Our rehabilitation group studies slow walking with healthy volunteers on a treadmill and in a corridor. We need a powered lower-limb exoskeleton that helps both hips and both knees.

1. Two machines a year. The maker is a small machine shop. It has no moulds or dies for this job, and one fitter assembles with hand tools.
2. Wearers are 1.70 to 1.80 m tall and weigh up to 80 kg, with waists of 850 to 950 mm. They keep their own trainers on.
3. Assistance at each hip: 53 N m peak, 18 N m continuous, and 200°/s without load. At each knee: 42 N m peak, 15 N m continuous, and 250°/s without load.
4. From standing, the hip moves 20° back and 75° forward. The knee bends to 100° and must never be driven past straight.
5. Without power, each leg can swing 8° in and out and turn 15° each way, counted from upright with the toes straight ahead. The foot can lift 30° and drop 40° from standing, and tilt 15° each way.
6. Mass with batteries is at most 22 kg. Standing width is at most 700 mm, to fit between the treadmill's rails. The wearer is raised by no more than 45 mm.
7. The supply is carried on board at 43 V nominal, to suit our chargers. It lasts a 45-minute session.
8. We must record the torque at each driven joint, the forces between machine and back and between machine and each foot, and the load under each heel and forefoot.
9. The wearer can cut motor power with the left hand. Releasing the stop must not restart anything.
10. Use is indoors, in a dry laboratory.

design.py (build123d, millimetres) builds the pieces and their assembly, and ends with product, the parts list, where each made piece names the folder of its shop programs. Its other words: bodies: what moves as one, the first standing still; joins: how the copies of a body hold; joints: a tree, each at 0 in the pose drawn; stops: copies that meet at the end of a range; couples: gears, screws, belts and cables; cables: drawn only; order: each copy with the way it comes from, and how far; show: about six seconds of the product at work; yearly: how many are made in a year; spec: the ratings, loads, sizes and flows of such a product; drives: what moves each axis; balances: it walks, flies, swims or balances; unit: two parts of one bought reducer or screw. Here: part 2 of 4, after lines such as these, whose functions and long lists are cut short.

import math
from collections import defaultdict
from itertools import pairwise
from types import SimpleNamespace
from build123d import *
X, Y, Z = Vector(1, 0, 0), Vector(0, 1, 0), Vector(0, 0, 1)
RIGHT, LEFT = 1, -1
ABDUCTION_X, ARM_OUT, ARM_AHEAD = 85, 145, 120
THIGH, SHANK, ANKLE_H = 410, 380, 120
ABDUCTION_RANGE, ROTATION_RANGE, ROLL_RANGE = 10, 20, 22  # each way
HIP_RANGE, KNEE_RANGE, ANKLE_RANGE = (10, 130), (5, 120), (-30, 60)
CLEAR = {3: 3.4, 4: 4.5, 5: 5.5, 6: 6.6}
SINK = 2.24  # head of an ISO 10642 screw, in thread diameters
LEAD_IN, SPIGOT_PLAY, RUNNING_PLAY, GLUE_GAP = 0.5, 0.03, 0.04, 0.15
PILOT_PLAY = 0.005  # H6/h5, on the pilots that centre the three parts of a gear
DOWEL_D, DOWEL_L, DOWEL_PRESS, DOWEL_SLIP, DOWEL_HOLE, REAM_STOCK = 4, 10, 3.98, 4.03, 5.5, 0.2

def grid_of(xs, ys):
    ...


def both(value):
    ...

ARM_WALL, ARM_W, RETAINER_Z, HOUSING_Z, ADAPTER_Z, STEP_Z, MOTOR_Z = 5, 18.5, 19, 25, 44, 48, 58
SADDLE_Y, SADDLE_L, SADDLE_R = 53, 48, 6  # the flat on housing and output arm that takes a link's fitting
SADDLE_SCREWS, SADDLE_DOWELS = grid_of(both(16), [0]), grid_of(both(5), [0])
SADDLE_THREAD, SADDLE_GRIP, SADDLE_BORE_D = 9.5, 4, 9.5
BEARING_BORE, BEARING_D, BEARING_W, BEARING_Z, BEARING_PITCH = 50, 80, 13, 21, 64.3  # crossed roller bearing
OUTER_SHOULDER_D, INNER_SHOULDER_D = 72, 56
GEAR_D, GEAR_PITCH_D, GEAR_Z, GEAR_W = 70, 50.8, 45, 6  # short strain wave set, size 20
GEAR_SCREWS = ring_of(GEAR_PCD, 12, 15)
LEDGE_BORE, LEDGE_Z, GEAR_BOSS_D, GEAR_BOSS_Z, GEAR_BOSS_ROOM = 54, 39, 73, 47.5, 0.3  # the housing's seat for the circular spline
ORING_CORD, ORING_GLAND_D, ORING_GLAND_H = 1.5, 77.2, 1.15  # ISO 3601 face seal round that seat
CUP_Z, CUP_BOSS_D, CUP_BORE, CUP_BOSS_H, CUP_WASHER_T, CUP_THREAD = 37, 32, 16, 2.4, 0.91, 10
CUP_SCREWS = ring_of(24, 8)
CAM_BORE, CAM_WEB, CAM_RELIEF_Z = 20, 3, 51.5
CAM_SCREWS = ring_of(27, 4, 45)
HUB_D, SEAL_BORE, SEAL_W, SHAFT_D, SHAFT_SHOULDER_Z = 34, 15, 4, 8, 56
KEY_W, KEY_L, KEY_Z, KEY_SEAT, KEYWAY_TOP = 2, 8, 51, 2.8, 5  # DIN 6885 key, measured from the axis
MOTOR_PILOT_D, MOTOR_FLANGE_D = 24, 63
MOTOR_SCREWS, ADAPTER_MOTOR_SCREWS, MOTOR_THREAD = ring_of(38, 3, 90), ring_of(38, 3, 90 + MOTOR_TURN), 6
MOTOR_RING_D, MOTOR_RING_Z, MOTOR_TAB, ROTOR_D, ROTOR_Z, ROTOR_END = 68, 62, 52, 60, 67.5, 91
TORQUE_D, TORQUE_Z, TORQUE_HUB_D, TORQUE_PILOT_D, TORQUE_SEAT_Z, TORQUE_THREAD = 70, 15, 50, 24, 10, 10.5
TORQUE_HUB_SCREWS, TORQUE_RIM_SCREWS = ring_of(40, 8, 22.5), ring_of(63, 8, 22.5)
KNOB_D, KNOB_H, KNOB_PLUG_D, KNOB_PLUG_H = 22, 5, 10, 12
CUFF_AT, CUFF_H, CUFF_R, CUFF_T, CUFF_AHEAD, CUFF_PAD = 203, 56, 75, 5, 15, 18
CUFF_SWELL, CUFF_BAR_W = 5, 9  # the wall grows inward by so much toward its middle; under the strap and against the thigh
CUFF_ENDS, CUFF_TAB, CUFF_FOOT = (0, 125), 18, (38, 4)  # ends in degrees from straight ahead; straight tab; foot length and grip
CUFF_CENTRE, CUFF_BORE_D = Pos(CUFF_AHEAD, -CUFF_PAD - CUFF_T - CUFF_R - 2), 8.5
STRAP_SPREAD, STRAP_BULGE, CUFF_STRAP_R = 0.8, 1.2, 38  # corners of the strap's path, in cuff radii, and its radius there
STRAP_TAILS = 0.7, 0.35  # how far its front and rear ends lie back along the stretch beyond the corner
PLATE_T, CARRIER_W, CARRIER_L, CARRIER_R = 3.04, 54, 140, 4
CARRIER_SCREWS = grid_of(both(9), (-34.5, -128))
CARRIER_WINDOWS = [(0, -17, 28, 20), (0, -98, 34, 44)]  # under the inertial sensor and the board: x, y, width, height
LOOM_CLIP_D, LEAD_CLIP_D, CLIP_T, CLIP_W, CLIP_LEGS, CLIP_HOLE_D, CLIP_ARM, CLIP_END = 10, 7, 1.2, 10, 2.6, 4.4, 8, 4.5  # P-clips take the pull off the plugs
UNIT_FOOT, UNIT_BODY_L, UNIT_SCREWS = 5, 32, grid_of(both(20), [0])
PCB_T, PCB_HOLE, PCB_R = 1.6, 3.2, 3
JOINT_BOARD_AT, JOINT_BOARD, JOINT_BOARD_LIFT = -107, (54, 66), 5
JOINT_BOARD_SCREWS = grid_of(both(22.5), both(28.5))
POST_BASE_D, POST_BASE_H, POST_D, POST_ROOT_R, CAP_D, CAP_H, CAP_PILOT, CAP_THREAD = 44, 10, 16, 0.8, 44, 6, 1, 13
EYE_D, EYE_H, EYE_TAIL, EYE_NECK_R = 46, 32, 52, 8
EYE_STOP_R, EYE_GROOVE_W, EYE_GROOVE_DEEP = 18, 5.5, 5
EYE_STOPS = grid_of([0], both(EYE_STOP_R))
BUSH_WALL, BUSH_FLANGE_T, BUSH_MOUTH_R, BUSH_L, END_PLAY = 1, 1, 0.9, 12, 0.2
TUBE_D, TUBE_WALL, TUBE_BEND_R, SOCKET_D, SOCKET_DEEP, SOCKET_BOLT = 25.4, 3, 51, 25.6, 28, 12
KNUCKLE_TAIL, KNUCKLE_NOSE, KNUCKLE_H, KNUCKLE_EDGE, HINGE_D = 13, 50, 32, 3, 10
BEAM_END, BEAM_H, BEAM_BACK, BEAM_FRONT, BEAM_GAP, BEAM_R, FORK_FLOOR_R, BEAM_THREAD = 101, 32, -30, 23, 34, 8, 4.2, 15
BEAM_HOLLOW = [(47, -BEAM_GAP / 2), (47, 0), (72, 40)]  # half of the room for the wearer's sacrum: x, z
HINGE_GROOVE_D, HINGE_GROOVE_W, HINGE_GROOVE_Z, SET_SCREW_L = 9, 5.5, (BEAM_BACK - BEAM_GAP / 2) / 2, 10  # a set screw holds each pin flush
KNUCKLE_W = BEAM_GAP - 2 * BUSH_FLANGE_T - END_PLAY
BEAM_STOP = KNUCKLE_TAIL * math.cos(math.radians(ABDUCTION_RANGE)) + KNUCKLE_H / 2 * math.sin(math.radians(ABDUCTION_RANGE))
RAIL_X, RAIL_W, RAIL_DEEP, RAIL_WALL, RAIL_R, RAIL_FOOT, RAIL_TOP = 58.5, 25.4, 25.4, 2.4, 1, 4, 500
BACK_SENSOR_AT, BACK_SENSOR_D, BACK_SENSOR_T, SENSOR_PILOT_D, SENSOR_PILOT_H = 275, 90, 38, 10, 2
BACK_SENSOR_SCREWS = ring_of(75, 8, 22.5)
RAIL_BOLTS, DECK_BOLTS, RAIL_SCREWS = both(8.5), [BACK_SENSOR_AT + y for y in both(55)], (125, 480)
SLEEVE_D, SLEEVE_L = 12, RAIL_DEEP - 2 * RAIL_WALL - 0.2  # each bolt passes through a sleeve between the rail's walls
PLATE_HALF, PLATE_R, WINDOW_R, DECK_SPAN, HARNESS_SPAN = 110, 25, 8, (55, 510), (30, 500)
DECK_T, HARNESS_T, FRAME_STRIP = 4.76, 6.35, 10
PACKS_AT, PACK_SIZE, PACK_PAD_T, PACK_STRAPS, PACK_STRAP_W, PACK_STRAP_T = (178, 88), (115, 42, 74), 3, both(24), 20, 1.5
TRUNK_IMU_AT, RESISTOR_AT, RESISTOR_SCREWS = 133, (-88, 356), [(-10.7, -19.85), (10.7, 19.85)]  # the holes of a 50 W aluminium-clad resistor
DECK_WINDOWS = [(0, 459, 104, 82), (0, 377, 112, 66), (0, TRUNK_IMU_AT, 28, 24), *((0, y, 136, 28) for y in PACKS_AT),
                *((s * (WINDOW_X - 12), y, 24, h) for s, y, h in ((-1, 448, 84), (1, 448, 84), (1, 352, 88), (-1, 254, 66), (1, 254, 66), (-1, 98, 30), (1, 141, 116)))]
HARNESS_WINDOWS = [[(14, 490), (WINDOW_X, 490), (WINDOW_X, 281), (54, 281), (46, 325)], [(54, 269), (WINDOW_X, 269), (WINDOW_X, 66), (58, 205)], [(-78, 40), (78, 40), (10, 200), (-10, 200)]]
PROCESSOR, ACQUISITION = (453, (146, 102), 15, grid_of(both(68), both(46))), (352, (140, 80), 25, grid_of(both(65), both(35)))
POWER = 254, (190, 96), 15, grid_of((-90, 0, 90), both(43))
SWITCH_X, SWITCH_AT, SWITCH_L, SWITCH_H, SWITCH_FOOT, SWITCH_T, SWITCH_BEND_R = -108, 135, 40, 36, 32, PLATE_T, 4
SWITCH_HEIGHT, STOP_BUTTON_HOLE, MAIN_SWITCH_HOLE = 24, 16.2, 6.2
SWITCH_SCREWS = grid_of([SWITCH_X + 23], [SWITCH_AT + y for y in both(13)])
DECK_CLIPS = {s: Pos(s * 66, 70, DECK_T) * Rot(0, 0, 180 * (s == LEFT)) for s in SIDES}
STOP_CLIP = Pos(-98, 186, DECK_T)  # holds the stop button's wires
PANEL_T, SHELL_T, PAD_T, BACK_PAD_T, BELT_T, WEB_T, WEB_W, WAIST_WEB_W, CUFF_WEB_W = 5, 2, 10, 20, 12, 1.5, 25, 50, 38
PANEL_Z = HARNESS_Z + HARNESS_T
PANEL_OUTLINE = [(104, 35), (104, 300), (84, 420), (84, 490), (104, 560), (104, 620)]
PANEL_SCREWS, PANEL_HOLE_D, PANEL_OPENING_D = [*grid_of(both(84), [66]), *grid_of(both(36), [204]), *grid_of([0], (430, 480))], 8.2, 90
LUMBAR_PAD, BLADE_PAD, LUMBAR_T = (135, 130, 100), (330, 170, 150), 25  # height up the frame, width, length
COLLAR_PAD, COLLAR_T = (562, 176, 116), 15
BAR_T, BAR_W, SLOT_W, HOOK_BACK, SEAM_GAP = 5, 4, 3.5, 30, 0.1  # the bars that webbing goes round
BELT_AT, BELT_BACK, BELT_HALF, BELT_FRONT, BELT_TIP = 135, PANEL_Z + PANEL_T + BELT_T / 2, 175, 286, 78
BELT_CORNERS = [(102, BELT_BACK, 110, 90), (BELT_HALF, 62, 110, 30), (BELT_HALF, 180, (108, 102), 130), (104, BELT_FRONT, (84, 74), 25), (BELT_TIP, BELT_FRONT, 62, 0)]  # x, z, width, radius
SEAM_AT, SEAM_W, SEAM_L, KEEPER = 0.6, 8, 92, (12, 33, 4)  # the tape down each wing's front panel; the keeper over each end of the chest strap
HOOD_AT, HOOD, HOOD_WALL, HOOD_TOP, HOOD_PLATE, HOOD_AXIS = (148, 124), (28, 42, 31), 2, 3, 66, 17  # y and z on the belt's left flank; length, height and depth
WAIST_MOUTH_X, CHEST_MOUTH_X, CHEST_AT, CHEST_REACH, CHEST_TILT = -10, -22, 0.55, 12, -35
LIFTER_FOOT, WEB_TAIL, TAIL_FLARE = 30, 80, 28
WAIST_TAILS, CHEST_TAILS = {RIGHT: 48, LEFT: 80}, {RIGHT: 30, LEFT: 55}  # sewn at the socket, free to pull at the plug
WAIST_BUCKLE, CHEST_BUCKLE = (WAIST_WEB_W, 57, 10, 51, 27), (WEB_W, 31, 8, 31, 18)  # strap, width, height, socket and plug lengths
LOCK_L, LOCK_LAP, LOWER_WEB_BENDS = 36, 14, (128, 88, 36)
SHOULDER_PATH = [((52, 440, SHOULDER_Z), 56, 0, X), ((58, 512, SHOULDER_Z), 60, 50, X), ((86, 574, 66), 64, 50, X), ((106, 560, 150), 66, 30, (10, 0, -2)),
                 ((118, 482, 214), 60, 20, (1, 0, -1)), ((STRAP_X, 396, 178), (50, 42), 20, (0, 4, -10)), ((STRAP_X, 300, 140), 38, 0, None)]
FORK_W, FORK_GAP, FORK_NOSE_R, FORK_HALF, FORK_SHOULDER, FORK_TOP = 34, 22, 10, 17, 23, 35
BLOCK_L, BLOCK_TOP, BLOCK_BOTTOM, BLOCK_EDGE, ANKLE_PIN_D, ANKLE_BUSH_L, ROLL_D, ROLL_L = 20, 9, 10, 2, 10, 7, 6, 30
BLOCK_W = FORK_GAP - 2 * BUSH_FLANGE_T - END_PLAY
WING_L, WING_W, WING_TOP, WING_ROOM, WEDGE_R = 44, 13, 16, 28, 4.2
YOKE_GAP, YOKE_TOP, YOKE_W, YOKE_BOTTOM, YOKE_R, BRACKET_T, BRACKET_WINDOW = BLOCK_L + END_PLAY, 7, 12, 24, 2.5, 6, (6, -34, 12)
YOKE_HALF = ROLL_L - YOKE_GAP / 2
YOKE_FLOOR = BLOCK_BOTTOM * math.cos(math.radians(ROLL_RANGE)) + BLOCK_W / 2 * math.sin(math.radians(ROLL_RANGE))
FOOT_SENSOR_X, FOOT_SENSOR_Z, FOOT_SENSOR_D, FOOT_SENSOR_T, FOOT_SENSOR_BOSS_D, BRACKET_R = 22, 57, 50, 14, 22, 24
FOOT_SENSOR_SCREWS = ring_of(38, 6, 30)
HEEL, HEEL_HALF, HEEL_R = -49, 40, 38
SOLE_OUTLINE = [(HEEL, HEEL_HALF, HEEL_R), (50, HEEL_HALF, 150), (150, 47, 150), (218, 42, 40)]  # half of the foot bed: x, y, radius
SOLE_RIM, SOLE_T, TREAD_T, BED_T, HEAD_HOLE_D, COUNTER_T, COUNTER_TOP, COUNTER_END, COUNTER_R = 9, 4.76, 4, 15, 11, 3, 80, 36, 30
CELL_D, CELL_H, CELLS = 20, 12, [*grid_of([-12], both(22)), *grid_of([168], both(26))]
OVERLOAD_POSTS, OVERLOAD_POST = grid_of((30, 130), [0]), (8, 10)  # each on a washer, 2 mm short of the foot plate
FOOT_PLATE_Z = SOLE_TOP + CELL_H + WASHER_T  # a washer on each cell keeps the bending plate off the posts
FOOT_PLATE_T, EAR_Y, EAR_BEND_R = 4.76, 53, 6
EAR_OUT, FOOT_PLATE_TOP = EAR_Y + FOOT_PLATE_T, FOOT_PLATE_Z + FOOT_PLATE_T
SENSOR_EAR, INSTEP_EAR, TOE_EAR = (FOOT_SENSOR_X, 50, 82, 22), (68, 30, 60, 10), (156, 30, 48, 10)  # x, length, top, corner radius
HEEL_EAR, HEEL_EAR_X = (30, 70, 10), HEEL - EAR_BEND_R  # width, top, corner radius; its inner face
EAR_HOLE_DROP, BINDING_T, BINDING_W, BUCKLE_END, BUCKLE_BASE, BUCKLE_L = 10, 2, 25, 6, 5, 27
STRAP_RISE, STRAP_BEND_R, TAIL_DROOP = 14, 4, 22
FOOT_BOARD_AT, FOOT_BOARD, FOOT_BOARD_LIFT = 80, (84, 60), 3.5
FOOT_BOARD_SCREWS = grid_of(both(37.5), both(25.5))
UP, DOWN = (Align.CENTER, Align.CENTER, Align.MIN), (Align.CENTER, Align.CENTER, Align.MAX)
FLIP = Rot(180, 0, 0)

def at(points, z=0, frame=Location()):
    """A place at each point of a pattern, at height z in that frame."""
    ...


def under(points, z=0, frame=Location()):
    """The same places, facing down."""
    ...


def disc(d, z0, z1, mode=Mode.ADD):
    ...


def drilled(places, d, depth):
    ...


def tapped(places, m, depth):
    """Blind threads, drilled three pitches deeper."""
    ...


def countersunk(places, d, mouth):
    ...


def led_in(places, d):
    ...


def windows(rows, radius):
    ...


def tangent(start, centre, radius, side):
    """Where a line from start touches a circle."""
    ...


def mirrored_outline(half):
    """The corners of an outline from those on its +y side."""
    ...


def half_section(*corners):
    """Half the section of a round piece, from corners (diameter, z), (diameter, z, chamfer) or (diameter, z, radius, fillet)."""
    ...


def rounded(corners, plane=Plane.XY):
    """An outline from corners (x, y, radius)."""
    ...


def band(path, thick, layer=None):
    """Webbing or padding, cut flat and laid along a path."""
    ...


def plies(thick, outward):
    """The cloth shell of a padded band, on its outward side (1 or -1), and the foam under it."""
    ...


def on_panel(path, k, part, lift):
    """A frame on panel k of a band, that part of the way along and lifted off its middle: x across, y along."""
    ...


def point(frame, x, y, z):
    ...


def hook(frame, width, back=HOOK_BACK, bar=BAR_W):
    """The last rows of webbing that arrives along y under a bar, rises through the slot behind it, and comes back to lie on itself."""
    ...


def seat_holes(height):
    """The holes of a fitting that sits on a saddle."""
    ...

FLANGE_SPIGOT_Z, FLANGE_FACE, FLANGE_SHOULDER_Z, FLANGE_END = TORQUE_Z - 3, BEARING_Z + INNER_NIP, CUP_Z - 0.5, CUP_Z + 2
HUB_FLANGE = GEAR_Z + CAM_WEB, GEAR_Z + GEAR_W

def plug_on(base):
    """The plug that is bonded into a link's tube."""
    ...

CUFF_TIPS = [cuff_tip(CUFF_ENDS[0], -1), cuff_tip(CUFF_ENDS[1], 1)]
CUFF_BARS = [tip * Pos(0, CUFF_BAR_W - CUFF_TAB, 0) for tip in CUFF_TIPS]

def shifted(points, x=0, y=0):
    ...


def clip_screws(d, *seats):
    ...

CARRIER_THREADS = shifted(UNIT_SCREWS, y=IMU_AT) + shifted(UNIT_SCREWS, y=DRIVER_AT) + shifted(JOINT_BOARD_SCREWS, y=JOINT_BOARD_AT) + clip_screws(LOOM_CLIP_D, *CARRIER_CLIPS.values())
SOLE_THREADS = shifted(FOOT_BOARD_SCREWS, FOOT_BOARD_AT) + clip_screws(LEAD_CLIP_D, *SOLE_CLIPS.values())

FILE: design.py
def make_carrier_plate():
    with BuildPart() as plate:
        with BuildSketch():
            RectangleRounded(CARRIER_W, CARRIER_L, CARRIER_R, align=(Align.CENTER, Align.MAX))
            windows(CARRIER_WINDOWS, CARRIER_R)
        extrude(amount=PLATE_T)
        drilled(at(CARRIER_SCREWS, PLATE_T), CLEAR[3], PLATE_T)
        drilled(at(CARRIER_THREADS, PLATE_T), 3, PLATE_T)
    return plate.part


def bare_board(size, screws):
    with BuildPart() as board:
        with BuildSketch():
            RectangleRounded(*size, PCB_R)
            with Locations(*screws):
                Circle(PCB_HOLE / 2, mode=Mode.SUBTRACT)
        extrude(amount=PCB_T)
    return board.part


def make_joint_board():
    return bare_board(JOINT_BOARD, JOINT_BOARD_SCREWS)


def make_foot_board():
    return bare_board(FOOT_BOARD, FOOT_BOARD_SCREWS)


def make_power_board():
    return bare_board(POWER[1], POWER[3])


# ================================================================ made pieces: pelvis
POST_TOP = POST_BASE_H + EYE_H + 2 * BUSH_FLANGE_T + END_PLAY + CAP_PILOT
POST_SECTION = [(0, 0), (POST_BASE_D, 0, LEAD_IN), (POST_BASE_D, POST_BASE_H, LEAD_IN), (POST_D - RUNNING_PLAY, POST_BASE_H, POST_ROOT_R, fillet),
                (POST_D - RUNNING_PLAY, POST_TOP, LEAD_IN), (0, POST_TOP)]
CAP_SECTION = [(CLEAR[6], CAP_PILOT), (POST_D, CAP_PILOT), (POST_D, 0, 0.3), (CAP_D, 0, LEAD_IN), (CAP_D, CAP_H, 2), (CLEAR[6], CAP_H, (6 * SINK - CLEAR[6]) / 2)]


def make_hip_post():
    with BuildPart() as post:
        revolve(half_section(*POST_SECTION))
        tapped([Pos(0, 0, POST_TOP)], 6, CAP_THREAD)
        seat_holes(POST_BASE_H)
        drilled(at(SADDLE_SCREWS, POST_BASE_H), SADDLE_BORE_D, POST_BASE_H - SADDLE_GRIP)
        drilled(under(EYE_STOPS), DOWEL_PRESS, POST_BASE_H)
    return post.part


def make_hip_cap():
    with BuildPart() as cap:
        revolve(half_section(*CAP_SECTION))
    return cap.part


def tube_socket(mouth, height):
    """The socket for the pelvis tube, and its cross hole along the mouth's y."""
    drilled([mouth], SOCKET_D, SOCKET_DEEP)
    led_in([mouth], SOCKET_D)
    drilled([socket_bolt(mouth, height)], CLEAR[5], height)


def socket_bolt(mouth, height):
    return mouth * Pos(0, height / 2, -SOCKET_BOLT) * Rot(-90, 0, 0)


def bush_bore(d, width):
    """An H7 bore along z for two flanged bushes."""
    disc(d + 2 * BUSH_WALL, -width / 2, width / 2, Mode.SUBTRACT)
    led_in([Pos(0, 0, width / 2), FLIP * Pos(0, 0, width / 2)], d + 2 * BUSH_WALL)


def eye_grooves():
    """Under the eye: the two grooves whose ends stop the hip's rotation."""
    half = ROTATION_RANGE - math.degrees((EYE_GROOVE_W - DOWEL_D) / 2 / EYE_STOP_R)
    with BuildSketch(Plane.XY.offset(-EYE_H / 2)) as grooves:
        for middle in (90, 270):
            SlotArc(Edge.make_circle(EYE_STOP_R, start_angle=middle - half, end_angle=middle + half), EYE_GROOVE_W)
    return grooves.sketch


EYE_MOUTH, KNUCKLE_MOUTH = Plane((-EYE_TAIL, 0, 0), -Y, -X).location, Pos(KNUCKLE_NOSE, 0, 0) * Rot(0, 90, 0)


def make_hip_eye():
    with BuildPart() as eye:
        with BuildSketch():
            Circle(EYE_D / 2)
            Rectangle(EYE_TAIL, EYE_H, align=(Align.MAX, Align.CENTER))
        extrude(amount=EYE_H / 2, both=True)
        fillet(eye.edges().filter_by(Axis.Z).group_by(Axis.X)[1], EYE_NECK_R)
        bush_bore(POST_D, EYE_H)
        extrude(eye_grooves(), EYE_GROOVE_DEEP, dir=Z, mode=Mode.SUBTRACT)
        tube_socket(EYE_MOUTH, EYE_H)
    return eye.part


def make_abduction_knuckle():
    with BuildPart() as knuckle:
        with BuildSketch(Plane.YZ.offset(-KNUCKLE_TAIL)):
            Rectangle(KNUCKLE_H, KNUCKLE_W)
        extrude(amount=KNUCKLE_TAIL + KNUCKLE_NOSE)
        chamfer(knuckle.edges().filter_by(Axis.X) + knuckle.edges().filter_by(Axis.Y).group_by(Axis.X)[0], KNUCKLE_EDGE)
        bush_bore(HINGE_D, KNUCKLE_W)
        tube_socket(KNUCKLE_MOUTH, KNUCKLE_H)
    return knuckle.part


TUBE_START, TUBE_END = KNUCKLE_NOSE - SOCKET_DEEP, ARM_AHEAD - EYE_TAIL + SOCKET_DEEP
EYE_ON_ARM, TUBE_BEND = Plane((ARM_OUT, 0, ARM_AHEAD), Z, Y).location, Pos(ARM_OUT - TUBE_BEND_R, 0, TUBE_BEND_R)


def make_pelvis_tube():
    with BuildPart() as tube:
        with BuildLine(Plane.XZ):
            FilletPolyline((TUBE_START, 0), (ARM_OUT, 0), (ARM_OUT, TUBE_END), radius=TUBE_BEND_R)
        with BuildSketch(Plane.YZ.offset(TUBE_START)):
            Circle(TUBE_D / 2)
            Circle(TUBE_D / 2 - TUBE_WALL, mode=Mode.SUBTRACT)
        sweep()
        drilled([socket_bolt(KNUCKLE_MOUTH, KNUCKLE_H), socket_bolt(EYE_ON_ARM * EYE_MOUTH, EYE_H)], CLEAR[5], KNUCKLE_H)
    return tube.part


BEAM_HINGES, BEAM_THREADS = grid_of(both(ABDUCTION_X), [0]), grid_of(both(RAIL_X), RAIL_BOLTS)


def beam_forks():
    """The gaps at both ends of the beam; their floors stop the knuckles' tails."""
    with BuildSketch(Plane.XZ) as forks:
        with Locations(*grid_of(both(ABDUCTION_X - BEAM_STOP + BEAM_GAP * 2 / 3), [0])):
            RectangleRounded(BEAM_GAP * 4 / 3, BEAM_GAP, FORK_FLOOR_R)
    return forks.sketch


def beam_hollow():
    return rounded([(side * x, z, BEAM_R) for side in (1, -1) for x, z in BEAM_HOLLOW[::side]], Plane.XZ)


BEAM_SET_SCREWS = [Pos(x, -BEAM_H / 2, HINGE_GROOVE_Z) * Rot(90, 0, 0) for x, _ in BEAM_HINGES]


def make_pelvis_beam():
    with BuildPart() as beam:
        with BuildSketch(Plane.XY.offset(BEAM_BACK)):
            SlotOverall(2 * BEAM_END, BEAM_H)
        extrude(amount=BEAM_FRONT - BEAM_BACK)
        extrude(beam_hollow(), BEAM_H, both=True, mode=Mode.SUBTRACT)
        extrude(beam_forks(), BEAM_H, both=True, mode=Mode.SUBTRACT)
        drilled(at(BEAM_HINGES, BEAM_FRONT), HINGE_D, BEAM_FRONT - BEAM_BACK)
        led_in(at(BEAM_HINGES, BEAM_FRONT), HINGE_D)
        drilled(BEAM_SET_SCREWS, 5, BEAM_H / 2)
        tapped(under(BEAM_THREADS, BEAM_BACK), 6, BEAM_THREAD)
    return beam.part


HINGE_SECTION = [(0, BEAM_BACK), (HINGE_D - SPIGOT_PLAY, BEAM_BACK, LEAD_IN), (HINGE_D - SPIGOT_PLAY, BEAM_FRONT, LEAD_IN), (0, BEAM_FRONT)]
HINGE_GROOVE = [HINGE_GROOVE_Z + side for side in both(HINGE_GROOVE_W / 2)]


def make_hinge_pin():
    near, far = HINGE_GROOVE
    with BuildPart() as pin:
        revolve(half_section(*HINGE_SECTION))
        revolve(half_section((HINGE_GROOVE_D, near), (HINGE_D, near), (HINGE_D, far), (HINGE_GROOVE_D, far)), mode=Mode.SUBTRACT)
    return pin.part


# ================================================================ made pieces: backpack
def make_rail():
    """Along y, with its front face at z = 0."""
    with BuildPart() as rail:
        with BuildSketch(Plane.XZ.offset(BEAM_H / 2 + RAIL_FOOT)):
            with Locations((0, -RAIL_DEEP / 2)):
                RectangleRounded(RAIL_W, RAIL_DEEP, RAIL_R)
                Rectangle(RAIL_W - 2 * RAIL_WALL, RAIL_DEEP - 2 * RAIL_WALL, mode=Mode.SUBTRACT)
        extrude(amount=-RAIL_TOP - BEAM_H / 2 - RAIL_FOOT)
        drilled(at(grid_of([0], RAIL_BOLTS)), CLEAR[6], RAIL_DEEP)
        drilled(at(grid_of([0], DECK_BOLTS)), CLEAR[5], RAIL_DEEP)
        drilled(under(grid_of([0], RAIL_SCREWS), -RAIL_DEEP), 4, RAIL_WALL)
    return rail.part


SLEEVE_SECTION = [(CLEAR[6], 0), (SLEEVE_D, 0, LEAD_IN), (SLEEVE_D, SLEEVE_L, LEAD_IN), (CLEAR[6], SLEEVE_L)]


def make_rail_sleeve():
    with BuildPart() as sleeve:
        revolve(half_section(*SLEEVE_SECTION))
    return sleeve.part


def sensor_plate(span):
    """A plate of the backpack, with the holes for the back sensor."""
    with BuildSketch() as plate:
        with Locations((0, sum(span) / 2)):
            RectangleRounded(2 * PLATE_HALF, span[1] - span[0], PLATE_R)
        with Locations((0, BACK_SENSOR_AT)):
            Circle(SENSOR_PILOT_D / 2, mode=Mode.SUBTRACT)
            with Locations(*BACK_SENSOR_SCREWS):
                Circle(CLEAR[5] / 2, mode=Mode.SUBTRACT)
    return plate.sketch


DECK_THREADS = [*(p for card in (PROCESSOR, ACQUISITION, POWER) for p in shifted(card[3], y=card[0])), *clip_screws(LOOM_CLIP_D, *DECK_CLIPS.values()),
                *clip_screws(LEAD_CLIP_D, STOP_CLIP), *shifted(UNIT_SCREWS, y=TRUNK_IMU_AT), *shifted(RESISTOR_SCREWS, *RESISTOR_AT)]
DECK_SCREWS, DECK_BOLT_HOLES = grid_of(both(RAIL_X), RAIL_SCREWS), grid_of(both(RAIL_X), DECK_BOLTS)


def make_equipment_plate():
    with BuildPart() as plate:
        with BuildSketch():
            add(sensor_plate(DECK_SPAN))
            windows(DECK_WINDOWS, WINDOW_R)
            with Locations(*grid_of(PACK_STRAPS, [y + side for y in PACKS_AT for side in both(PACK_SIZE[1] / 2 + SLOT_W / 2)])):
                RectangleRounded(PACK_STRAP_W + 3, SLOT_W, 1, mode=Mode.SUBTRACT)
        extrude(amount=DECK_T)
        drilled(at(DECK_BOLT_HOLES, DECK_T), CLEAR[5], DECK_T)
        drilled(at(DECK_SCREWS, DECK_T), CLEAR[4], DECK_T)
        drilled(at(SWITCH_SCREWS, DECK_T), 4, DECK_T)
        drilled(at(DECK_THREADS, DECK_T), 3, DECK_T)
    return plate.part


def make_harness_plate():
    with BuildPart() as plate:
        with BuildSketch():
            add(sensor_plate(HARNESS_SPAN))
            for window in HARNESS_WINDOWS:
                for side in both(1):
                    add(rounded([(side * x, y, WINDOW_R) for x, y in window[::side]]), mode=Mode.SUBTRACT)
        extrude(amount=HARNESS_T)
        drilled(at(PANEL_SCREWS, HARNESS_T), 4, HARNESS_T)
    return plate.part


def angle_section(plane, foot, height, thick, radius):
    """The section of a bent flange: its outer corner at the origin, the foot along -x."""
    return rounded([(-foot, 0, 0), (0, 0, radius + thick), (0, height, 0), (-thick, height, 0), (-thick, thick, radius), (-foot, thick, 0)], plane)


SWITCH_FACE = Plane((SWITCH_X, SWITCH_AT, SWITCH_HEIGHT), Y, -X).location


def make_switch_bracket():
    with BuildPart() as bracket:
        extrude(angle_section(Plane((SWITCH_X, SWITCH_AT, 0), -X, Y), SWITCH_FOOT, SWITCH_H, SWITCH_T, SWITCH_BEND_R), SWITCH_L / 2, both=True)
        fillet(bracket.edges().filter_by(Axis.X).group_by(Axis.Z)[-1] + bracket.edges().filter_by(Axis.Z).group_by(Axis.X)[-1], CARRIER_R)
        drilled(at(SWITCH_SCREWS, SWITCH_T), CLEAR[4], SWITCH_T)
        drilled([SWITCH_FACE], MAIN_SWITCH_HOLE, SWITCH_T)
    return bracket.part


def pad(width, length, radius, thick):
    with BuildPart() as cushion:
        with BuildSketch():
            RectangleRounded(width, length, radius)
        extrude(amount=thick)
    return cushion.part


def make_pack_pad():
    return pad(2 * (RAIL_X - RAIL_W / 2), PACK_SIZE[1] - 2, CARRIER_R, PACK_PAD_T)


# ================================================================ made pieces: harness
def make_back_panel():
    with BuildPart() as panel:
        with BuildSketch():
            add(rounded([(x * side, y, PLATE_R) for side in (1, -1) for x, y in PANEL_OUTLINE[::side]]))
            with Locations((0, BACK_SENSOR_AT)):
                Circle(PANEL_OPENING_D / 2, mode=Mode.SUBTRACT)
            with Locations(*PANEL_SCREWS):
                Circle(PANEL_HOLE_D / 2, mode=Mode.SUBTRACT)
        extrude(amount=PANEL_T)
    return panel.part


def make_lumbar_pad():
    return pad(*LUMBAR_PAD[1:], PLATE_R, LUMBAR_T)


def make_blade_pad():
    return pad(*BLADE_PAD[1:], PLATE_R, BACK_PAD_T)


def make_collar_pad():
    return pad(*COLLAR_PAD[1:], PLATE_R, COLLAR_T)


def across(path):
    """The same band on the wearer's other side."""
    flip = lambda v: Vector(-Vector(v).X, Vector(v).Y, Vector(v).Z)
    return [(flip(corner), width, radius, way and flip(way)) for corner, width, radius, way in path]


def buckle_bars(size):
    """In a side-release buckle: the bars of its socket and its plug."""
    return Pos(0, BAR_W - size[3], 0), Pos(0, size[4] - BAR_W, 0) * Rot(0, 0, 180)


BELT_PATH = [((side * x, BELT_AT, z), width[::side] if isinstance(width, tuple) else width, radius, Y) for side in (-1, 1) for x, z, width, radius in BELT_CORNERS[::side]]
SEAM = on_panel(BELT_PATH, len(BELT_PATH) - 3, SEAM_AT, BELT_T / 2)  # on the outside of the left wing
HOOD_SEAT = Plane((BELT_HALF + BELT_T / 2, *HOOD_AT), -Z, X).location  # y up the belt, z away from it
HOOD_FACE = Pos(0, 0, HOOD_AXIS) * Rot(-90, 0, 0)
WAIST = Pos(WAIST_MOUTH_X, BELT_AT, BELT_FRONT + BELT_T / 2 + WEB_T + BAR_T / 2) * Rot(0, 0, -90)
CHEST_ROOT = on_panel(SHOULDER_PATH, 3, CHEST_AT, -(PAD_T + WEB_T) / 2)
KEEPER_SEAT = CHEST_ROOT * FLIP * Pos(0, 0, -WEB_T / 2)
CHEST_CORNER = point(CHEST_ROOT, -SHOULDER_PATH[3][1] / 2 - CHEST_REACH, 0, 0)
CHEST = Plane((CHEST_MOUTH_X, CHEST_CORNER.Y, CHEST_CORNER.Z), -Y.rotate(Axis.X, CHEST_TILT), Z.rotate(Axis.X, CHEST_TILT)).location * Pos(0, 0, (BAR_T + WEB_T) / 2)
LOCK = on_panel(SHOULDER_PATH, 5, 1, -(PAD_T + BAR_T) / 2) * FLIP * Pos(0, LOCK_LAP + BAR_W - LOCK_L, 0)


def waist_webbing_path(s):
    """Sewn from the seam round the front of the belt's wing, and led round a bar of the buckle."""
    lift, rows = (BELT_T + WEB_T) / 2, []
    corners = [Vector(x, BELT_AT, z) for x, z, _, _ in BELT_CORNERS[2:]]
    outward = [Y.cross(b - a).normalized() for a, b in pairwise(corners)]
    rows.append((point(SEAM, 0, SEAM_W / 2, WEB_T / 2), WAIST_WEB_W, 0, Y))
    for corner, (a, b), (*_, radius) in zip(corners[1:], pairwise(outward), BELT_CORNERS[3:]):
        rows.append((corner + (a + b) * (lift / (1 + a.dot(b))), WAIST_WEB_W, radius + BELT_T, Y))
    bar = WAIST * buckle_bars(WAIST_BUCKLE)[s == LEFT]
    return [(*row[:3], Y) for row in (rows if s == LEFT else across(rows)) + hook(bar, WAIST_WEB_W, WAIST_TAILS[s])]


def chest_webbing_path(s):
    rows = [(point(CHEST_ROOT, SHOULDER_PATH[3][1] / 4, 0, 0), WEB_W, 0, -Plane(CHEST_ROOT).y_dir), (CHEST_CORNER, WEB_W, 10, -Plane(CHEST).x_dir)]
    ends = [(*row[:3], -Plane(CHEST).x_dir) for row in hook(CHEST * buckle_bars(CHEST_BUCKLE)[s == LEFT], WEB_W, CHEST_TAILS[s])]
    return (rows if s == LEFT else across(rows)) + ends


def lifter_path(s):
    """From the top of the back panel to the crown of a shoulder pad."""
    crown = on_panel(SHOULDER_PATH, 2, 0.6, -(PAD_T + WEB_T) / 2)
    face, along = PANEL_Z + PANEL_T + WEB_T / 2, Plane(crown).y_dir
    corner = crown.position - along * ((crown.position.Z - face) / along.Z)
    rows = [(corner - Y * LIFTER_FOOT, WEB_W, 0, X), (corner, WEB_W, 3, X), (crown.position, WEB_W, 0, None)]
    return rows if s == LEFT else across(rows)


def lower_webbing_path():
    """In the ladder lock's frame: from the outside of the belt, round the bar, and down again as the tail to pull."""
    *turn, (back, *_) = hook(Location(), WEB_W, WEB_TAIL / 3)
    tail = back - Y.rotate(Axis.X, -TAIL_FLARE) * (WEB_TAIL * 2 / 3)
    on_belt, under_bar = BELT_HALF + (BELT_T + WEB_T) / 2 - LOCK.position.X, -(BAR_T + WEB_T) / 2
    rise = [((0, -y, z), WEB_W, 20, X) for y, z in zip(LOWER_WEB_BENDS, (on_belt, on_belt, under_bar))]
    return [*rise, *turn, (back, WEB_W, 20, X), (tail, WEB_W, 0, None)]


def cuff_strap_path():
    """Round the inside of the thigh, and back over both bars of the cuff: the rear end is sewn down, the front end opens and tightens with hook and loop."""
    reach, lift, ply = CUFF_R + CUFF_T / 2, (BAR_T + WEB_T) / 2, WEB_T + SEAM_GAP
    ends = [point(tip, 0, -reach * STRAP_SPREAD, -lift) for tip in CUFF_TIPS]
    inner, returns = point(CUFF_CENTRE * Rot(0, 0, sum(CUFF_ENDS) / 2), -reach * STRAP_BULGE, 0, 0), []
    for bar, corner, tail, way in zip(CUFF_BARS, ends, STRAP_TAILS, (1, -1)):
        before, after = Plane(bar).z_dir, Z.cross(inner - corner).normalized() * way
        returns.append([*((*row[:3], Z) for row in hook(bar, CUFF_WEB_W, bar=CUFF_BAR_W)[:-1]),
                        (corner + (before + after) * (ply / (1 + before.dot(after))), CUFF_WEB_W, CUFF_STRAP_R + ply, Z), (corner + (inner - corner) * tail + after * ply, CUFF_WEB_W, 0, Z)])
    return returns[0][::-1] + [(corner, CUFF_WEB_W, CUFF_STRAP_R, Z) for corner in (ends[0], inner, ends[1])] + returns[1]


def shoulder_path(s):
    return SHOULDER_PATH if s == LEFT else across(SHOULDER_PATH)


def make_belt():
    return band(BELT_PATH, BELT_T, plies(BELT_T, 1)[0])


def make_belt_padding():
    return band(BELT_PATH, BELT_T, plies(BELT_T, 1)[1])


def make_seam_tape():
    return pad(SEAM_L, SEAM_W, 1, WEB_T)


def make_stop_hood():
    """Sewn on the belt by its plate, beside the wearer's left hand; the button stands on top, and the lead leaves below."""
    length, height, depth = HOOD
    with BuildPart() as hood:
        with BuildSketch():
            with Locations((0, -height / 2)):
                RectangleRounded(length, HOOD_PLATE, CARRIER_R)
        extrude(amount=HOOD_WALL)
        extrude(rounded([(-length / 2, 0, 0), (length / 2, 0, 0), (length / 2, depth, CARRIER_R), (-length / 2, depth, CARRIER_R)], Plane.XZ), height, dir=-Y)
        with BuildSketch(Plane.XZ.offset(HOOD_TOP)):
            with Locations((0, depth / 2)):
                RectangleRounded(length - 2 * HOOD_WALL, depth - 2 * HOOD_WALL, CARRIER_R - HOOD_WALL)
        extrude(amount=height, mode=Mode.SUBTRACT)
        drilled([HOOD_FACE], STOP_BUTTON_HOLE, HOOD_TOP)
    return hood.part


def make_shoulder_strap(s):
    return band(shoulder_path(s), PAD_T, plies(PAD_T, s)[0])


def make_shoulder_padding(s):
    return band(shoulder_path(s), PAD_T, plies(PAD_T, s)[1])


def make_waist_webbing(s):
    return band(waist_webbing_path(s), WEB_T)


def make_chest_webbing(s):
    return band(chest_webbing_path(s), WEB_T)


def make_lifter(s):
    return band(lifter_path(s), WEB_T)


def make_lower_webbing():
    return band(lower_webbing_path(), WEB_T)


def make_cuff_strap():
    return band(cuff_strap_path(), WEB_T)


# ================================================================ made pieces: ankle and foot
FORK_PLUG, WEDGE = Pos(0, FORK_TOP, 0) * Rot(-90, 0, 0), Rot(0, 0, ANKLE_RANGE[0])


def wedge_room():
    """In the wedge's frame, seen along y: the deeper part of the fork's gap, in which the block's bar swings."""
    return rounded([(x, z, WEDGE_R * (x < 0)) for x, z, _ in mirrored_outline([(-WING_TOP, FORK_GAP / 2, 0), (WING_L, FORK_GAP / 2, 0)])], Plane.XZ)

def make_ankle_fork():
    shoulder = FORK_HALF, FORK_SHOULDER
    flank = tangent(shoulder, (0, 0), FORK_NOSE_R, -1)
    with BuildPart() as fork:
        with BuildSketch():
            Circle(FORK_NOSE_R)
            Polygon((flank.X, flank.Y), shoulder, (FORK_HALF, FORK_TOP), (-FORK_HALF, FORK_TOP), (-FORK_HALF, FORK_SHOULDER), (-flank.X, flank.Y), align=None)
        extrude(amount=FORK_W / 2, both=True)
        with Locations(WEDGE * Pos(0, WING_TOP, 0)):
            Box(2 * WING_L, WING_L, FORK_GAP, align=(Align.CENTER, Align.MAX, Align.CENTER), mode=Mode.SUBTRACT)
        extrude(WEDGE * wedge_room(), WING_ROOM, dir=Y.rotate(Axis.Z, ANKLE_RANGE[0]), mode=Mode.SUBTRACT)
        add(plug_on(FORK_PLUG))
        bush_bore(ANKLE_PIN_D, FORK_W)
    return fork.part


ALONG_FOOT = Rot(0, -90, 0)


def make_ankle_block():
    with BuildPart() as block:
        with Locations((0, BLOCK_TOP, 0)):
            Box(BLOCK_L, BLOCK_TOP + BLOCK_BOTTOM, BLOCK_W, align=(Align.CENTER, Align.MAX, Align.CENTER))
            Box(WING_L, WING_TOP - BLOCK_TOP, WING_W, align=(Align.CENTER, Align.MIN, Align.CENTER))
        chamfer(block.edges().filter_by(Axis.Z).group_by(Axis.Y)[0], BLOCK_EDGE)
        disc(ANKLE_PIN_D, -BLOCK_W / 2, BLOCK_W / 2, Mode.SUBTRACT)
        led_in([Pos(0, 0, BLOCK_W / 2), FLIP * Pos(0, 0, BLOCK_W / 2)], ANKLE_PIN_D)
        drilled([ALONG_FOOT * Pos(0, 0, BLOCK_L / 2)], ROLL_D, BLOCK_L)
    return block.part


PIN_SECTION = [(0, -FORK_W / 2), (ANKLE_PIN_D - RUNNING_PLAY, -FORK_W / 2, LEAD_IN), (ANKLE_PIN_D - RUNNING_PLAY, FORK_W / 2, LEAD_IN), (0, FORK_W / 2)]


def make_ankle_pin():
    with BuildPart() as pin:
        revolve(half_section(*PIN_SECTION))
        drilled([ALONG_FOOT * Pos(0, 0, ANKLE_PIN_D / 2)], ROLL_D, ANKLE_PIN_D)
    return pin.part


BRACKET_EYE = FOOT_SENSOR_X, FOOT_SENSOR_Z - ANKLE_H


def bracket_outline():
    heel, toe = (-YOKE_HALF, -YOKE_BOTTOM), (YOKE_HALF, -YOKE_BOTTOM)
    flanks = [tuple(tangent(start, BRACKET_EYE, BRACKET_R, side))[:2] for start, side in ((heel, 1), (toe, -1))]
    with BuildSketch() as outline:
        add(rounded([(*flanks[0], 0), (*flanks[1], 0), (*toe, SADDLE_R), (YOKE_HALF, YOKE_TOP, 0), (-YOKE_HALF, YOKE_TOP, 0), (*heel, SADDLE_R)]))
        with Locations(BRACKET_EYE):
            Circle(BRACKET_R)
    return outline.sketch


def yoke_gap():
    """The room for the ankle block; its floor stops the roll."""
    with BuildSketch() as gap:
        RectangleRounded(YOKE_GAP, 2 * YOKE_FLOOR, YOKE_R)
    return gap.sketch


def make_ankle_bracket():
    eye = Pos(*BRACKET_EYE, YOKE_W / 2)
    with BuildPart() as bracket:
        extrude(bracket_outline(), YOKE_W / 2, both=True)
        extrude(yoke_gap(), YOKE_W / 2, both=True, mode=Mode.SUBTRACT)
        with Locations(*[(0, -YOKE_BOTTOM, z) for z in both((YOKE_W + BRACKET_T) / 2)]):
            Box(2 * ANKLE_H, ANKLE_H, YOKE_W, align=(Align.CENTER, Align.MAX, Align.CENTER), mode=Mode.SUBTRACT)
        drilled([eye], FOOT_SENSOR_BOSS_D, YOKE_W)
        drilled(at(FOOT_SENSOR_SCREWS, 0, eye), CLEAR[4], YOKE_W)
        drilled(at([BRACKET_WINDOW[:2]], YOKE_W / 2), BRACKET_WINDOW[2], YOKE_W)
        drilled([ALONG_FOOT * Pos(0, 0, YOKE_HALF)], 5, 2 * YOKE_HALF)
        drilled([ALONG_FOOT * Pos(0, 0, YOKE_HALF)], ROLL_D, YOKE_HALF)
    return bracket.part


def sole_outline(rim=0):
    (heel, *_), *_, (toe, *_) = SOLE_OUTLINE
    return rounded(mirrored_outline([(x + rim * ((x == toe) - (x == heel)), y + rim, r + rim) for x, y, r in SOLE_OUTLINE]))


def sole_layer(rim, thick, hole_d, holes=CELLS):
    with BuildPart() as layer:
        extrude(sole_outline(rim), thick, dir=Z)
        drilled(at(holes, thick), hole_d, thick)
    return layer.part


def make_tread():
    return sole_layer(SOLE_RIM, TREAD_T, HEAD_HOLE_D, CELLS + OVERLOAD_POSTS)


def make_foot_bed():
    return sole_layer(0, BED_T, HEAD_HOLE_D)


def make_sole_plate():
    with BuildPart() as plate:
        add(sole_layer(SOLE_RIM, SOLE_T, CLEAR[4], CELLS + OVERLOAD_POSTS))
        drilled(at(SOLE_THREADS, SOLE_T), 3, SOLE_T)
    return plate.part


def ear_face(x, side, z):
    """In the sole's frame, on the outside of an ear: y up, z away from the foot."""
    return Plane((x, side * EAR_OUT, z), -side * X, side * Y).location


def ears(s):
    """The ears of a foot plate, as (side, x, length, top, corner radius); the sensor's is on the outer side."""
    return [(-s, *SENSOR_EAR), *((side, *ear) for side in both(1) for ear in (INSTEP_EAR, TOE_EAR))]


def make_foot_plate(s):
    with BuildPart() as plate:
        add(Pos(0, 0, FOOT_PLATE_Z) * sole_layer(0, FOOT_PLATE_T, CLEAR[4]))
        for side, x, length, top, radius in ears(s):
            section = Plane((x, side * EAR_OUT, FOOT_PLATE_Z), side * Y, side * X)
            extrude(angle_section(section, EAR_Y / 2, top - FOOT_PLATE_Z, FOOT_PLATE_T, EAR_BEND_R), length / 2, both=True)
            fillet(plate.edges(Select.LAST).filter_by(Axis.Y).group_by(Axis.Z)[-1], radius)
        width, top, radius = HEEL_EAR
        section = Plane((HEEL_EAR_X - FOOT_PLATE_T, 0, FOOT_PLATE_Z), -X, Y)
        extrude(angle_section(section, EAR_Y / 2, top - FOOT_PLATE_Z, FOOT_PLATE_T, EAR_BEND_R), width / 2, both=True)
        fillet(plate.edges(Select.LAST).filter_by(Axis.X).group_by(Axis.Z)[-1], radius)
        sensor = ear_face(FOOT_SENSOR_X, -s, FOOT_SENSOR_Z)
        drilled([sensor], SENSOR_PILOT_D, FOOT_PLATE_T)
        drilled(at(FOOT_SENSOR_SCREWS, 0, sensor), CLEAR[4], FOOT_PLATE_T)
        drilled([ear_face(x, side, top - EAR_HOLE_DROP) for side, x, _, top, _ in ears(s)[1:]], 4, FOOT_PLATE_T)
    return plate.part


def heel_counter_path():
    """Along both edges of the bed, and round the back against the foot plate's heel ear."""
    low, half, back = FOOT_PLATE_TOP + EAR_BEND_R, HEEL_HALF + COUNTER_T / 2, HEEL_EAR_X + COUNTER_T / 2
    corners = [(COUNTER_END, half, 0), (back, half, COUNTER_R), (back, -half, COUNTER_R), (COUNTER_END, -half, 0)]
    return [((x, y, (low + COUNTER_TOP) / 2), COUNTER_TOP - low, radius, Z) for x, y, radius in corners]


def make_heel_counter():
    return band(heel_counter_path(), COUNTER_T)


BINDING_Y = EAR_OUT + BINDING_T / 2
STRAP_CORNER = Vector(0, BINDING_Y, STRAP_RISE)
BINDING_HOLE, STRAP_HOLE = (Rot(side, 0, 0) * Pos(0, 0, BINDING_Y + BINDING_T / 2) for side in both(-90))


def buckle_seat(size):
    """On the outside of the binding's end: y down the slope, toward the inner ear."""
    return Plane(STRAP_CORNER, X, Y.rotate(Axis.X, size.slope)).location * Pos(0, -size.buckle, -BUCKLE_BASE - BINDING_T / 2)


def up_the_slope(size, start, z):
    way = Z.rotate(Axis.X, size.slope)
    return start + way * ((z - start.Z) / way.Z)


def binding_path(size):
    """From the screw in the outer ear, at y < 0, over the foot and under the buckle."""
    end = point(buckle_seat(size), 0, EAR_HOLE_DROP, -BINDING_T / 2)
    return [((0, -BINDING_Y, -EAR_HOLE_DROP), BINDING_W, 0, X), ((0, -BINDING_Y, size.rise), (BINDING_W, size.width), size.radius, X),
            (up_the_slope(size, end, size.rise), (size.width, BINDING_W), size.radius, X), (end, BINDING_W, 0, None)]


def foot_strap_path(size):
    """From the screw in the inner ear through the buckle, over the binding, and out to the tail's end."""
    top = size.rise + BINDING_T + SEAM_GAP
    crest = Vector(0, size.radius * 0.75 - BINDING_Y, top)
    tail = Vector(0, -size.tail, top - (crest.Y + size.tail) * math.tan(math.radians(TAIL_DROOP)))
    return [((0, BINDING_Y, -EAR_HOLE_DROP), BINDING_W, 0, X), (STRAP_CORNER, BINDING_W, STRAP_BEND_R, X), (up_the_slope(size, STRAP_CORNER, top), BINDING_W, size.radius, X),
            (crest, BINDING_W, size.radius, X), (tail, BINDING_W, 0, None)]


def screwed_strap(path, *holes):
    with BuildPart() as strap:
        add(band(path, BINDING_T))
        drilled(holes, CLEAR[4], BINDING_T)
    return strap.part


def make_binding(size):
    return screwed_strap(binding_path(size), BINDING_HOLE, buckle_seat(size))


def make_foot_strap(size):
    return screwed_strap(foot_strap_path(size), STRAP_HOLE)


# ================================================================ bought pieces: fasteners
CAP_HEADS = {3: (5.5, 3, 2.5), 4: (7, 4, 3), 5: (8.5, 5, 4), 6: (10, 6, 5)}  # ISO 4762: diameter, height, key
BUTTON_HEADS = {3: (5.7, 1.65, 2), 4: (7.6, 2.2, 2.5), 5: (9.5, 2.75, 3)}  # ISO 7380
SUNK_KEYS = {3: 2, 4: 2.5, 5: 3, 6: 4}  # ISO 10642
LOCK_NUTS = {5: (8, 4.7, 6.2)}  # ISO 7040: across flats, height of the thread, height over all
SHOULDER_SCREWS = {6: (5, 9.5, 3.86, 2.4, 10, 4.5, 3)}  # ISO 7379: thread and its length, neck and its length, head and its height, key


def hexagon_socket(key, top, depth):
    with BuildSketch(Plane.XY.offset(top)) as socket:
        RegularPolygon(key / 2, 6, major_radius=False)
    extrude(socket.sketch, -depth, mode=Mode.SUBTRACT)


def make_cap_screw(m, length):
    head, height, key = CAP_HEADS[m]
    with BuildPart() as screw:
        revolve(half_section((0, -length), (m, -length, 0.1 * m), (m, 0), (head, 0), (head, height, 0.08 * m), (0, height)))
        hexagon_socket(key, height, height / 2)
    return screw.part


def make_button_screw(m, length):
    head, height, key = BUTTON_HEADS[m]
    with BuildPart() as screw:
        revolve(half_section((0, -length), (m, -length, 0.1 * m), (m, 0), (head, 0), (head, 0.2 * height), (0.8 * head, 0.7 * height), (1.2 * key, height), (0, height)))
        hexagon_socket(key, height, 0.6 * height)
    return screw.part


def make_sunk_screw(m, length):
    with BuildPart() as screw:
        revolve(half_section((0, -length), (m, -length, 0.1 * m), (m, -m * (SINK - 1) / 2), (m * SINK, 0), (0, 0)))
        hexagon_socket(SUNK_KEYS[m], 0, 0.35 * m)
    return screw.part


def make_set_screw(m, length):
    with BuildPart() as screw:
        revolve(half_section((0, -length), (m, -length, 0.12 * m), (m, 0), (0, 0)))
        hexagon_socket(m / 2, 0, 0.6 * m)
    return screw.part


def make_shoulder_screw(d, length):
    """With the end of its shoulder at z = 0."""
    m, thread, neck, neck_l, head, height, key = SHOULDER_SCREWS[d]
    shoulder = d - SPIGOT_PLAY
    with BuildPart() as screw:
        revolve(half_section((0, -thread), (m, -thread, 0.1 * m), (m, -neck_l), (neck, -neck_l), (neck, 0), (shoulder, 0), (shoulder, length), (head, length),
                             (head, length + height, 0.4), (0, length + height)))
        hexagon_socket(key, length + height, height / 2)
    return screw.part


def make_lock_nut(m):
    flats, thread, height = LOCK_NUTS[m]
    with BuildPart() as nut:
        with BuildSketch():
            RegularPolygon(flats / 2, 6, major_radius=False)
        extrude(amount=thread)
        revolve(half_section((0, thread), (0.95 * flats, thread), (0.8 * flats, height), (0, height)))
        disc(m, 0, height, Mode.SUBTRACT)
    return nut.part


def make_sleeve(bore, d, length, top=None):
    """A washer, spacer or insert."""
    top = length if top is None else top
    with BuildPart() as sleeve:
        disc(d, top - length, top)
        disc(bore, top - length, top, Mode.SUBTRACT)
    return sleeve.part


def make_dowel(length):
    with BuildPart() as dowel:
        revolve(half_section((0, 0), (DOWEL_D, 0, 0.4), (DOWEL_D, length, 0.4), (0, length)))
    return dowel.part


def make_bush(d, length, flange):
    outside = d + 2 * BUSH_WALL
    with BuildPart() as bush:
        revolve(half_section((d, BUSH_FLANGE_T, BUSH_MOUTH_R, fillet), (flange, BUSH_FLANGE_T), (flange, 0), (outside, 0), (outside, BUSH_FLANGE_T - length, 0.4), (d, BUSH_FLANGE_T - length)))
    return bush.part


# ================================================================ bought pieces: the drive
ROLLER_RIDGE, RACE_GAP = 3.46, 0.25
CUP_WALL, CUP_END, CAM_D = 0.4, GEAR_Z + GEAR_W, 49.9
SHAFT_END, SHAFT_THREAD, MOTOR_SHAFT_D, MOTOR_TUBE_D, STATOR_D, STATOR_SPAN, MAGNET_D = GEAR_Z + 0.5, 9, 10, 24, 51, (72, 84), 52
MOTOR_PLUG, MOTOR_PLUG_AT = (20, 12, 8), -46


def make_bearing_outer_ring():
    """Split in the middle; the V is the rollers' track."""
    race, middle = BEARING_PITCH + 2 * RACE_GAP, BEARING_W / 2
    with BuildPart() as ring:
        revolve(half_section((race, 0), (BEARING_D, 0, 0.65), (BEARING_D, BEARING_W, 0.65), (race, BEARING_W), (race, middle + ROLLER_RIDGE),
                             (race + 2 * ROLLER_RIDGE, middle), (race, middle - ROLLER_RIDGE)))
        with BuildSketch(Plane.XZ):
            with Locations((BEARING_D / 2, middle)):
                Rectangle(0.8, 0.52)
        revolve(mode=Mode.SUBTRACT)
    return ring.part


def make_bearing_inner_ring():
    """With the row of crossed rollers as one ridge."""
    race, middle = BEARING_PITCH - 2 * RACE_GAP, BEARING_W / 2
    with BuildPart() as ring:
        revolve(half_section((BEARING_BORE, 0, 0.65), (race, 0), (race, middle - ROLLER_RIDGE), (BEARING_PITCH, middle - ROLLER_RIDGE), (BEARING_PITCH + 2 * ROLLER_RIDGE, middle),
                             (BEARING_PITCH, middle + ROLLER_RIDGE), (race, middle + ROLLER_RIDGE), (race, BEARING_W), (BEARING_BORE, BEARING_W, 0.65)))
    return ring.part


def make_circular_spline():
    with BuildPart() as ring:
        revolve(half_section((GEAR_PITCH_D + 0.1, GEAR_Z), (GEAR_D - PILOT_PLAY, GEAR_Z, 0.3), (GEAR_D - PILOT_PLAY, CUP_END, 0.3), (GEAR_PITCH_D + 0.1, CUP_END)))
        drilled(at(GEAR_SCREWS, CUP_END), CLEAR[3], GEAR_W)
    return ring.part


def make_flexspline():
    inside = GEAR_PITCH_D - 2 * CUP_WALL
    with BuildPart() as cup:
        revolve(half_section((CUP_BORE, CUP_Z), (GEAR_PITCH_D, CUP_Z, 0.4), (GEAR_PITCH_D, CUP_END), (inside, CUP_END), (inside, CUP_Z + CUP_WALL, 0.2),
                             (CUP_BOSS_D, CUP_Z + CUP_WALL), (CUP_BOSS_D, CUP_Z + CUP_BOSS_H), (CUP_BORE, CUP_Z + CUP_BOSS_H)))
        drilled(under(CUP_SCREWS, CUP_Z), CLEAR[4], CUP_BOSS_H)
    return cup.part


def make_wave_generator():
    with BuildPart() as cam:
        revolve(half_section((CAM_BORE, GEAR_Z), (CAM_D, GEAR_Z, LEAD_IN), (CAM_D, CUP_END, 0.3), (HUB_D + 1, CUP_END), (HUB_D + 1, HUB_FLANGE[0]), (CAM_BORE, HUB_FLANGE[0], LEAD_IN)))
        drilled(under(CAM_SCREWS, GEAR_Z), CLEAR[3], CAM_WEB)
        countersunk(under(CAM_SCREWS, GEAR_Z), CLEAR[3], 3 * SINK)
    return cam.part


def make_shaft_seal():
    top = CAM_RELIEF_Z + SEAL_W
    with BuildPart() as seal:
        revolve(half_section((SEAL_BORE, CAM_RELIEF_Z + 0.8), (SEAL_BORE + 2, CAM_RELIEF_Z + 0.3), (SEAL_BORE + 3, top - 1), (MOTOR_PILOT_D - 2, top - 1), (MOTOR_PILOT_D - 2, CAM_RELIEF_Z),
                             (MOTOR_PILOT_D, CAM_RELIEF_Z, 0.3), (MOTOR_PILOT_D, top), (SEAL_BORE + 1.5, top), (SEAL_BORE, CAM_RELIEF_Z + 1.6)))
    return seal.part


def make_o_ring():
    with BuildPart() as ring:
        Torus((GEAR_BOSS_D + ORING_CORD) / 2, ORING_CORD / 2)
    return ring.part


KEY_PLACE = Plane((KEY_SEAT, 0, KEY_Z), Z, X).location


def make_key():
    with BuildPart() as key:
        with BuildSketch():
            SlotOverall(KEY_L, KEY_W)
        extrude(amount=KEY_W)
    return key.part


def make_motor_stator():
    """Flange, bearing tube and the slotted core."""
    pilot, pilot_end = MOTOR_PILOT_D - PILOT_PLAY, CAM_RELIEF_Z + SEAL_W + 0.1
    with BuildPart() as stator:
        revolve(half_section((MOTOR_SHAFT_D + 6, pilot_end), (pilot, pilot_end, 0.2), (pilot, MOTOR_Z),
                             (MOTOR_FLANGE_D, MOTOR_Z, 0.3), (MOTOR_FLANGE_D, MOTOR_RING_Z), (STATOR_D - 4, MOTOR_RING_Z), (STATOR_D - 4, ROTOR_Z - 1), (MOTOR_TUBE_D, ROTOR_Z - 1),
                             (MOTOR_TUBE_D, STATOR_SPAN[0]), (STATOR_D, STATOR_SPAN[0]), (STATOR_D, STATOR_SPAN[1]), (MOTOR_TUBE_D, STATOR_SPAN[1]), (MOTOR_TUBE_D, ROTOR_END - 3),
                             (MOTOR_SHAFT_D + 0.04, ROTOR_END - 3), (MOTOR_SHAFT_D + 0.04, MOTOR_Z), (MOTOR_SHAFT_D + 6, MOTOR_Z)))
        extrude(stator_slots(), STATOR_SPAN[1] - STATOR_SPAN[0], mode=Mode.SUBTRACT)
        drilled(under(MOTOR_SCREWS, MOTOR_Z), 4, MOTOR_THREAD)
    return stator.part


def stator_slots():
    with BuildSketch(Plane.XY.offset(STATOR_SPAN[0])) as slots:
        with PolarLocations((MOTOR_TUBE_D + STATOR_D) / 4, 12):
            RectangleRounded(9, 5, 2)
    return slots.sketch


def make_motor_windings():
    """The wire in the slots, and the coil ends on both faces of the core."""
    with BuildPart() as windings:
        extrude(stator_slots(), STATOR_SPAN[1] - STATOR_SPAN[0])
        for face, end in zip(STATOR_SPAN, both(3.5)):
            revolve(half_section((MOTOR_TUBE_D + 4, face), (MOTOR_TUBE_D + 4, face + end, 1.5), (STATOR_D - 3, face + end, 1.5), (STATOR_D - 3, face)))
    return windings.part


def make_motor_board():
    """The black ring with the Hall sensors and the encoder, and its tab."""
    with BuildPart() as board:
        disc(MOTOR_RING_D, MOTOR_RING_Z, ROTOR_Z - 1)
        with Locations((0, -MOTOR_TAB / 2, MOTOR_RING_Z)):
            Box(MOTOR_PLUG[0] + 2, MOTOR_TAB, PCB_T, align=UP)
        disc(STATOR_D - 4, MOTOR_RING_Z, ROTOR_Z, Mode.SUBTRACT)
    return board.part


def make_motor_plug():
    with BuildPart() as plug:
        with Locations((0, MOTOR_PLUG_AT, MOTOR_RING_Z + PCB_T)):
            Box(*MOTOR_PLUG, align=UP)
            with Locations((0, 0, MOTOR_PLUG[2])):
                Box(4, MOTOR_PLUG[1] - 2, 1.5, align=UP)
    return plug.part


def make_motor_rotor():
    with BuildPart() as rotor:
        revolve(half_section((0, SHAFT_END), (SHAFT_D, SHAFT_END, LEAD_IN), (SHAFT_D, SHAFT_SHOULDER_Z), (MOTOR_SHAFT_D, SHAFT_SHOULDER_Z), (MOTOR_SHAFT_D, ROTOR_END - 2.5),
                             (MAGNET_D, ROTOR_END - 2.5), (MAGNET_D, ROTOR_Z), (ROTOR_D, ROTOR_Z), (ROTOR_D, ROTOR_END), (0, ROTOR_END)))
        fillet(rotor.edges().group_by(Axis.Z)[-1].filter_by(GeomType.CIRCLE), 2)
        add(KEY_PLACE * make_key(), mode=Mode.SUBTRACT)
        drilled([Pos(0, 0, SHAFT_END) * FLIP], 3, SHAFT_THREAD)
    return rotor.part


def make_torque_sensor():
    """A hub and a rim, joined by four gauged spokes."""
    rim_bore = INNER_SHOULDER_D + 1
    with BuildPart() as sensor:
        revolve(half_section((0, ARM_WALL + 0.5), (rim_bore, ARM_WALL + 0.5), (rim_bore, ARM_WALL), (TORQUE_D - SPIGOT_PLAY, ARM_WALL, LEAD_IN), (TORQUE_D - SPIGOT_PLAY, TORQUE_Z),
                             (TORQUE_PILOT_D, TORQUE_Z, 0.3), (TORQUE_PILOT_D, FLANGE_SPIGOT_Z - 0.5), (0, FLANGE_SPIGOT_Z - 0.5)))
        with BuildSketch():
            for start in range(0, 360, 90):
                SlotArc(Edge.make_circle((rim_bore + TORQUE_HUB_D) / 4, start_angle=start + 10, end_angle=start + 80), (rim_bore - TORQUE_HUB_D) / 2 - 0.4)
        extrude(amount=TORQUE_Z, mode=Mode.SUBTRACT)
        drilled(at(TORQUE_RIM_SCREWS, TORQUE_Z), 4, TORQUE_Z)
        drilled(at(TORQUE_HUB_SCREWS, TORQUE_Z), CLEAR[4], TORQUE_Z)
        drilled(at(TORQUE_HUB_SCREWS, TORQUE_SEAT_Z), 8, TORQUE_SEAT_Z)
    return sensor.part


def make_torque_amplifier():
    with BuildPart() as knob:
        revolve(half_section((0, -KNOB_PLUG_H), (KNOB_PLUG_D, -KNOB_PLUG_H, 1), (KNOB_PLUG_D, -KNOB_H), (KNOB_D, -KNOB_H, 1.5), (KNOB_D, ARM_WALL + 0.5), (0, ARM_WALL + 0.5)))
    return knob.part


# ================================================================ bought pieces: sensors and electrics
BACK_SENSOR_THREAD = 12
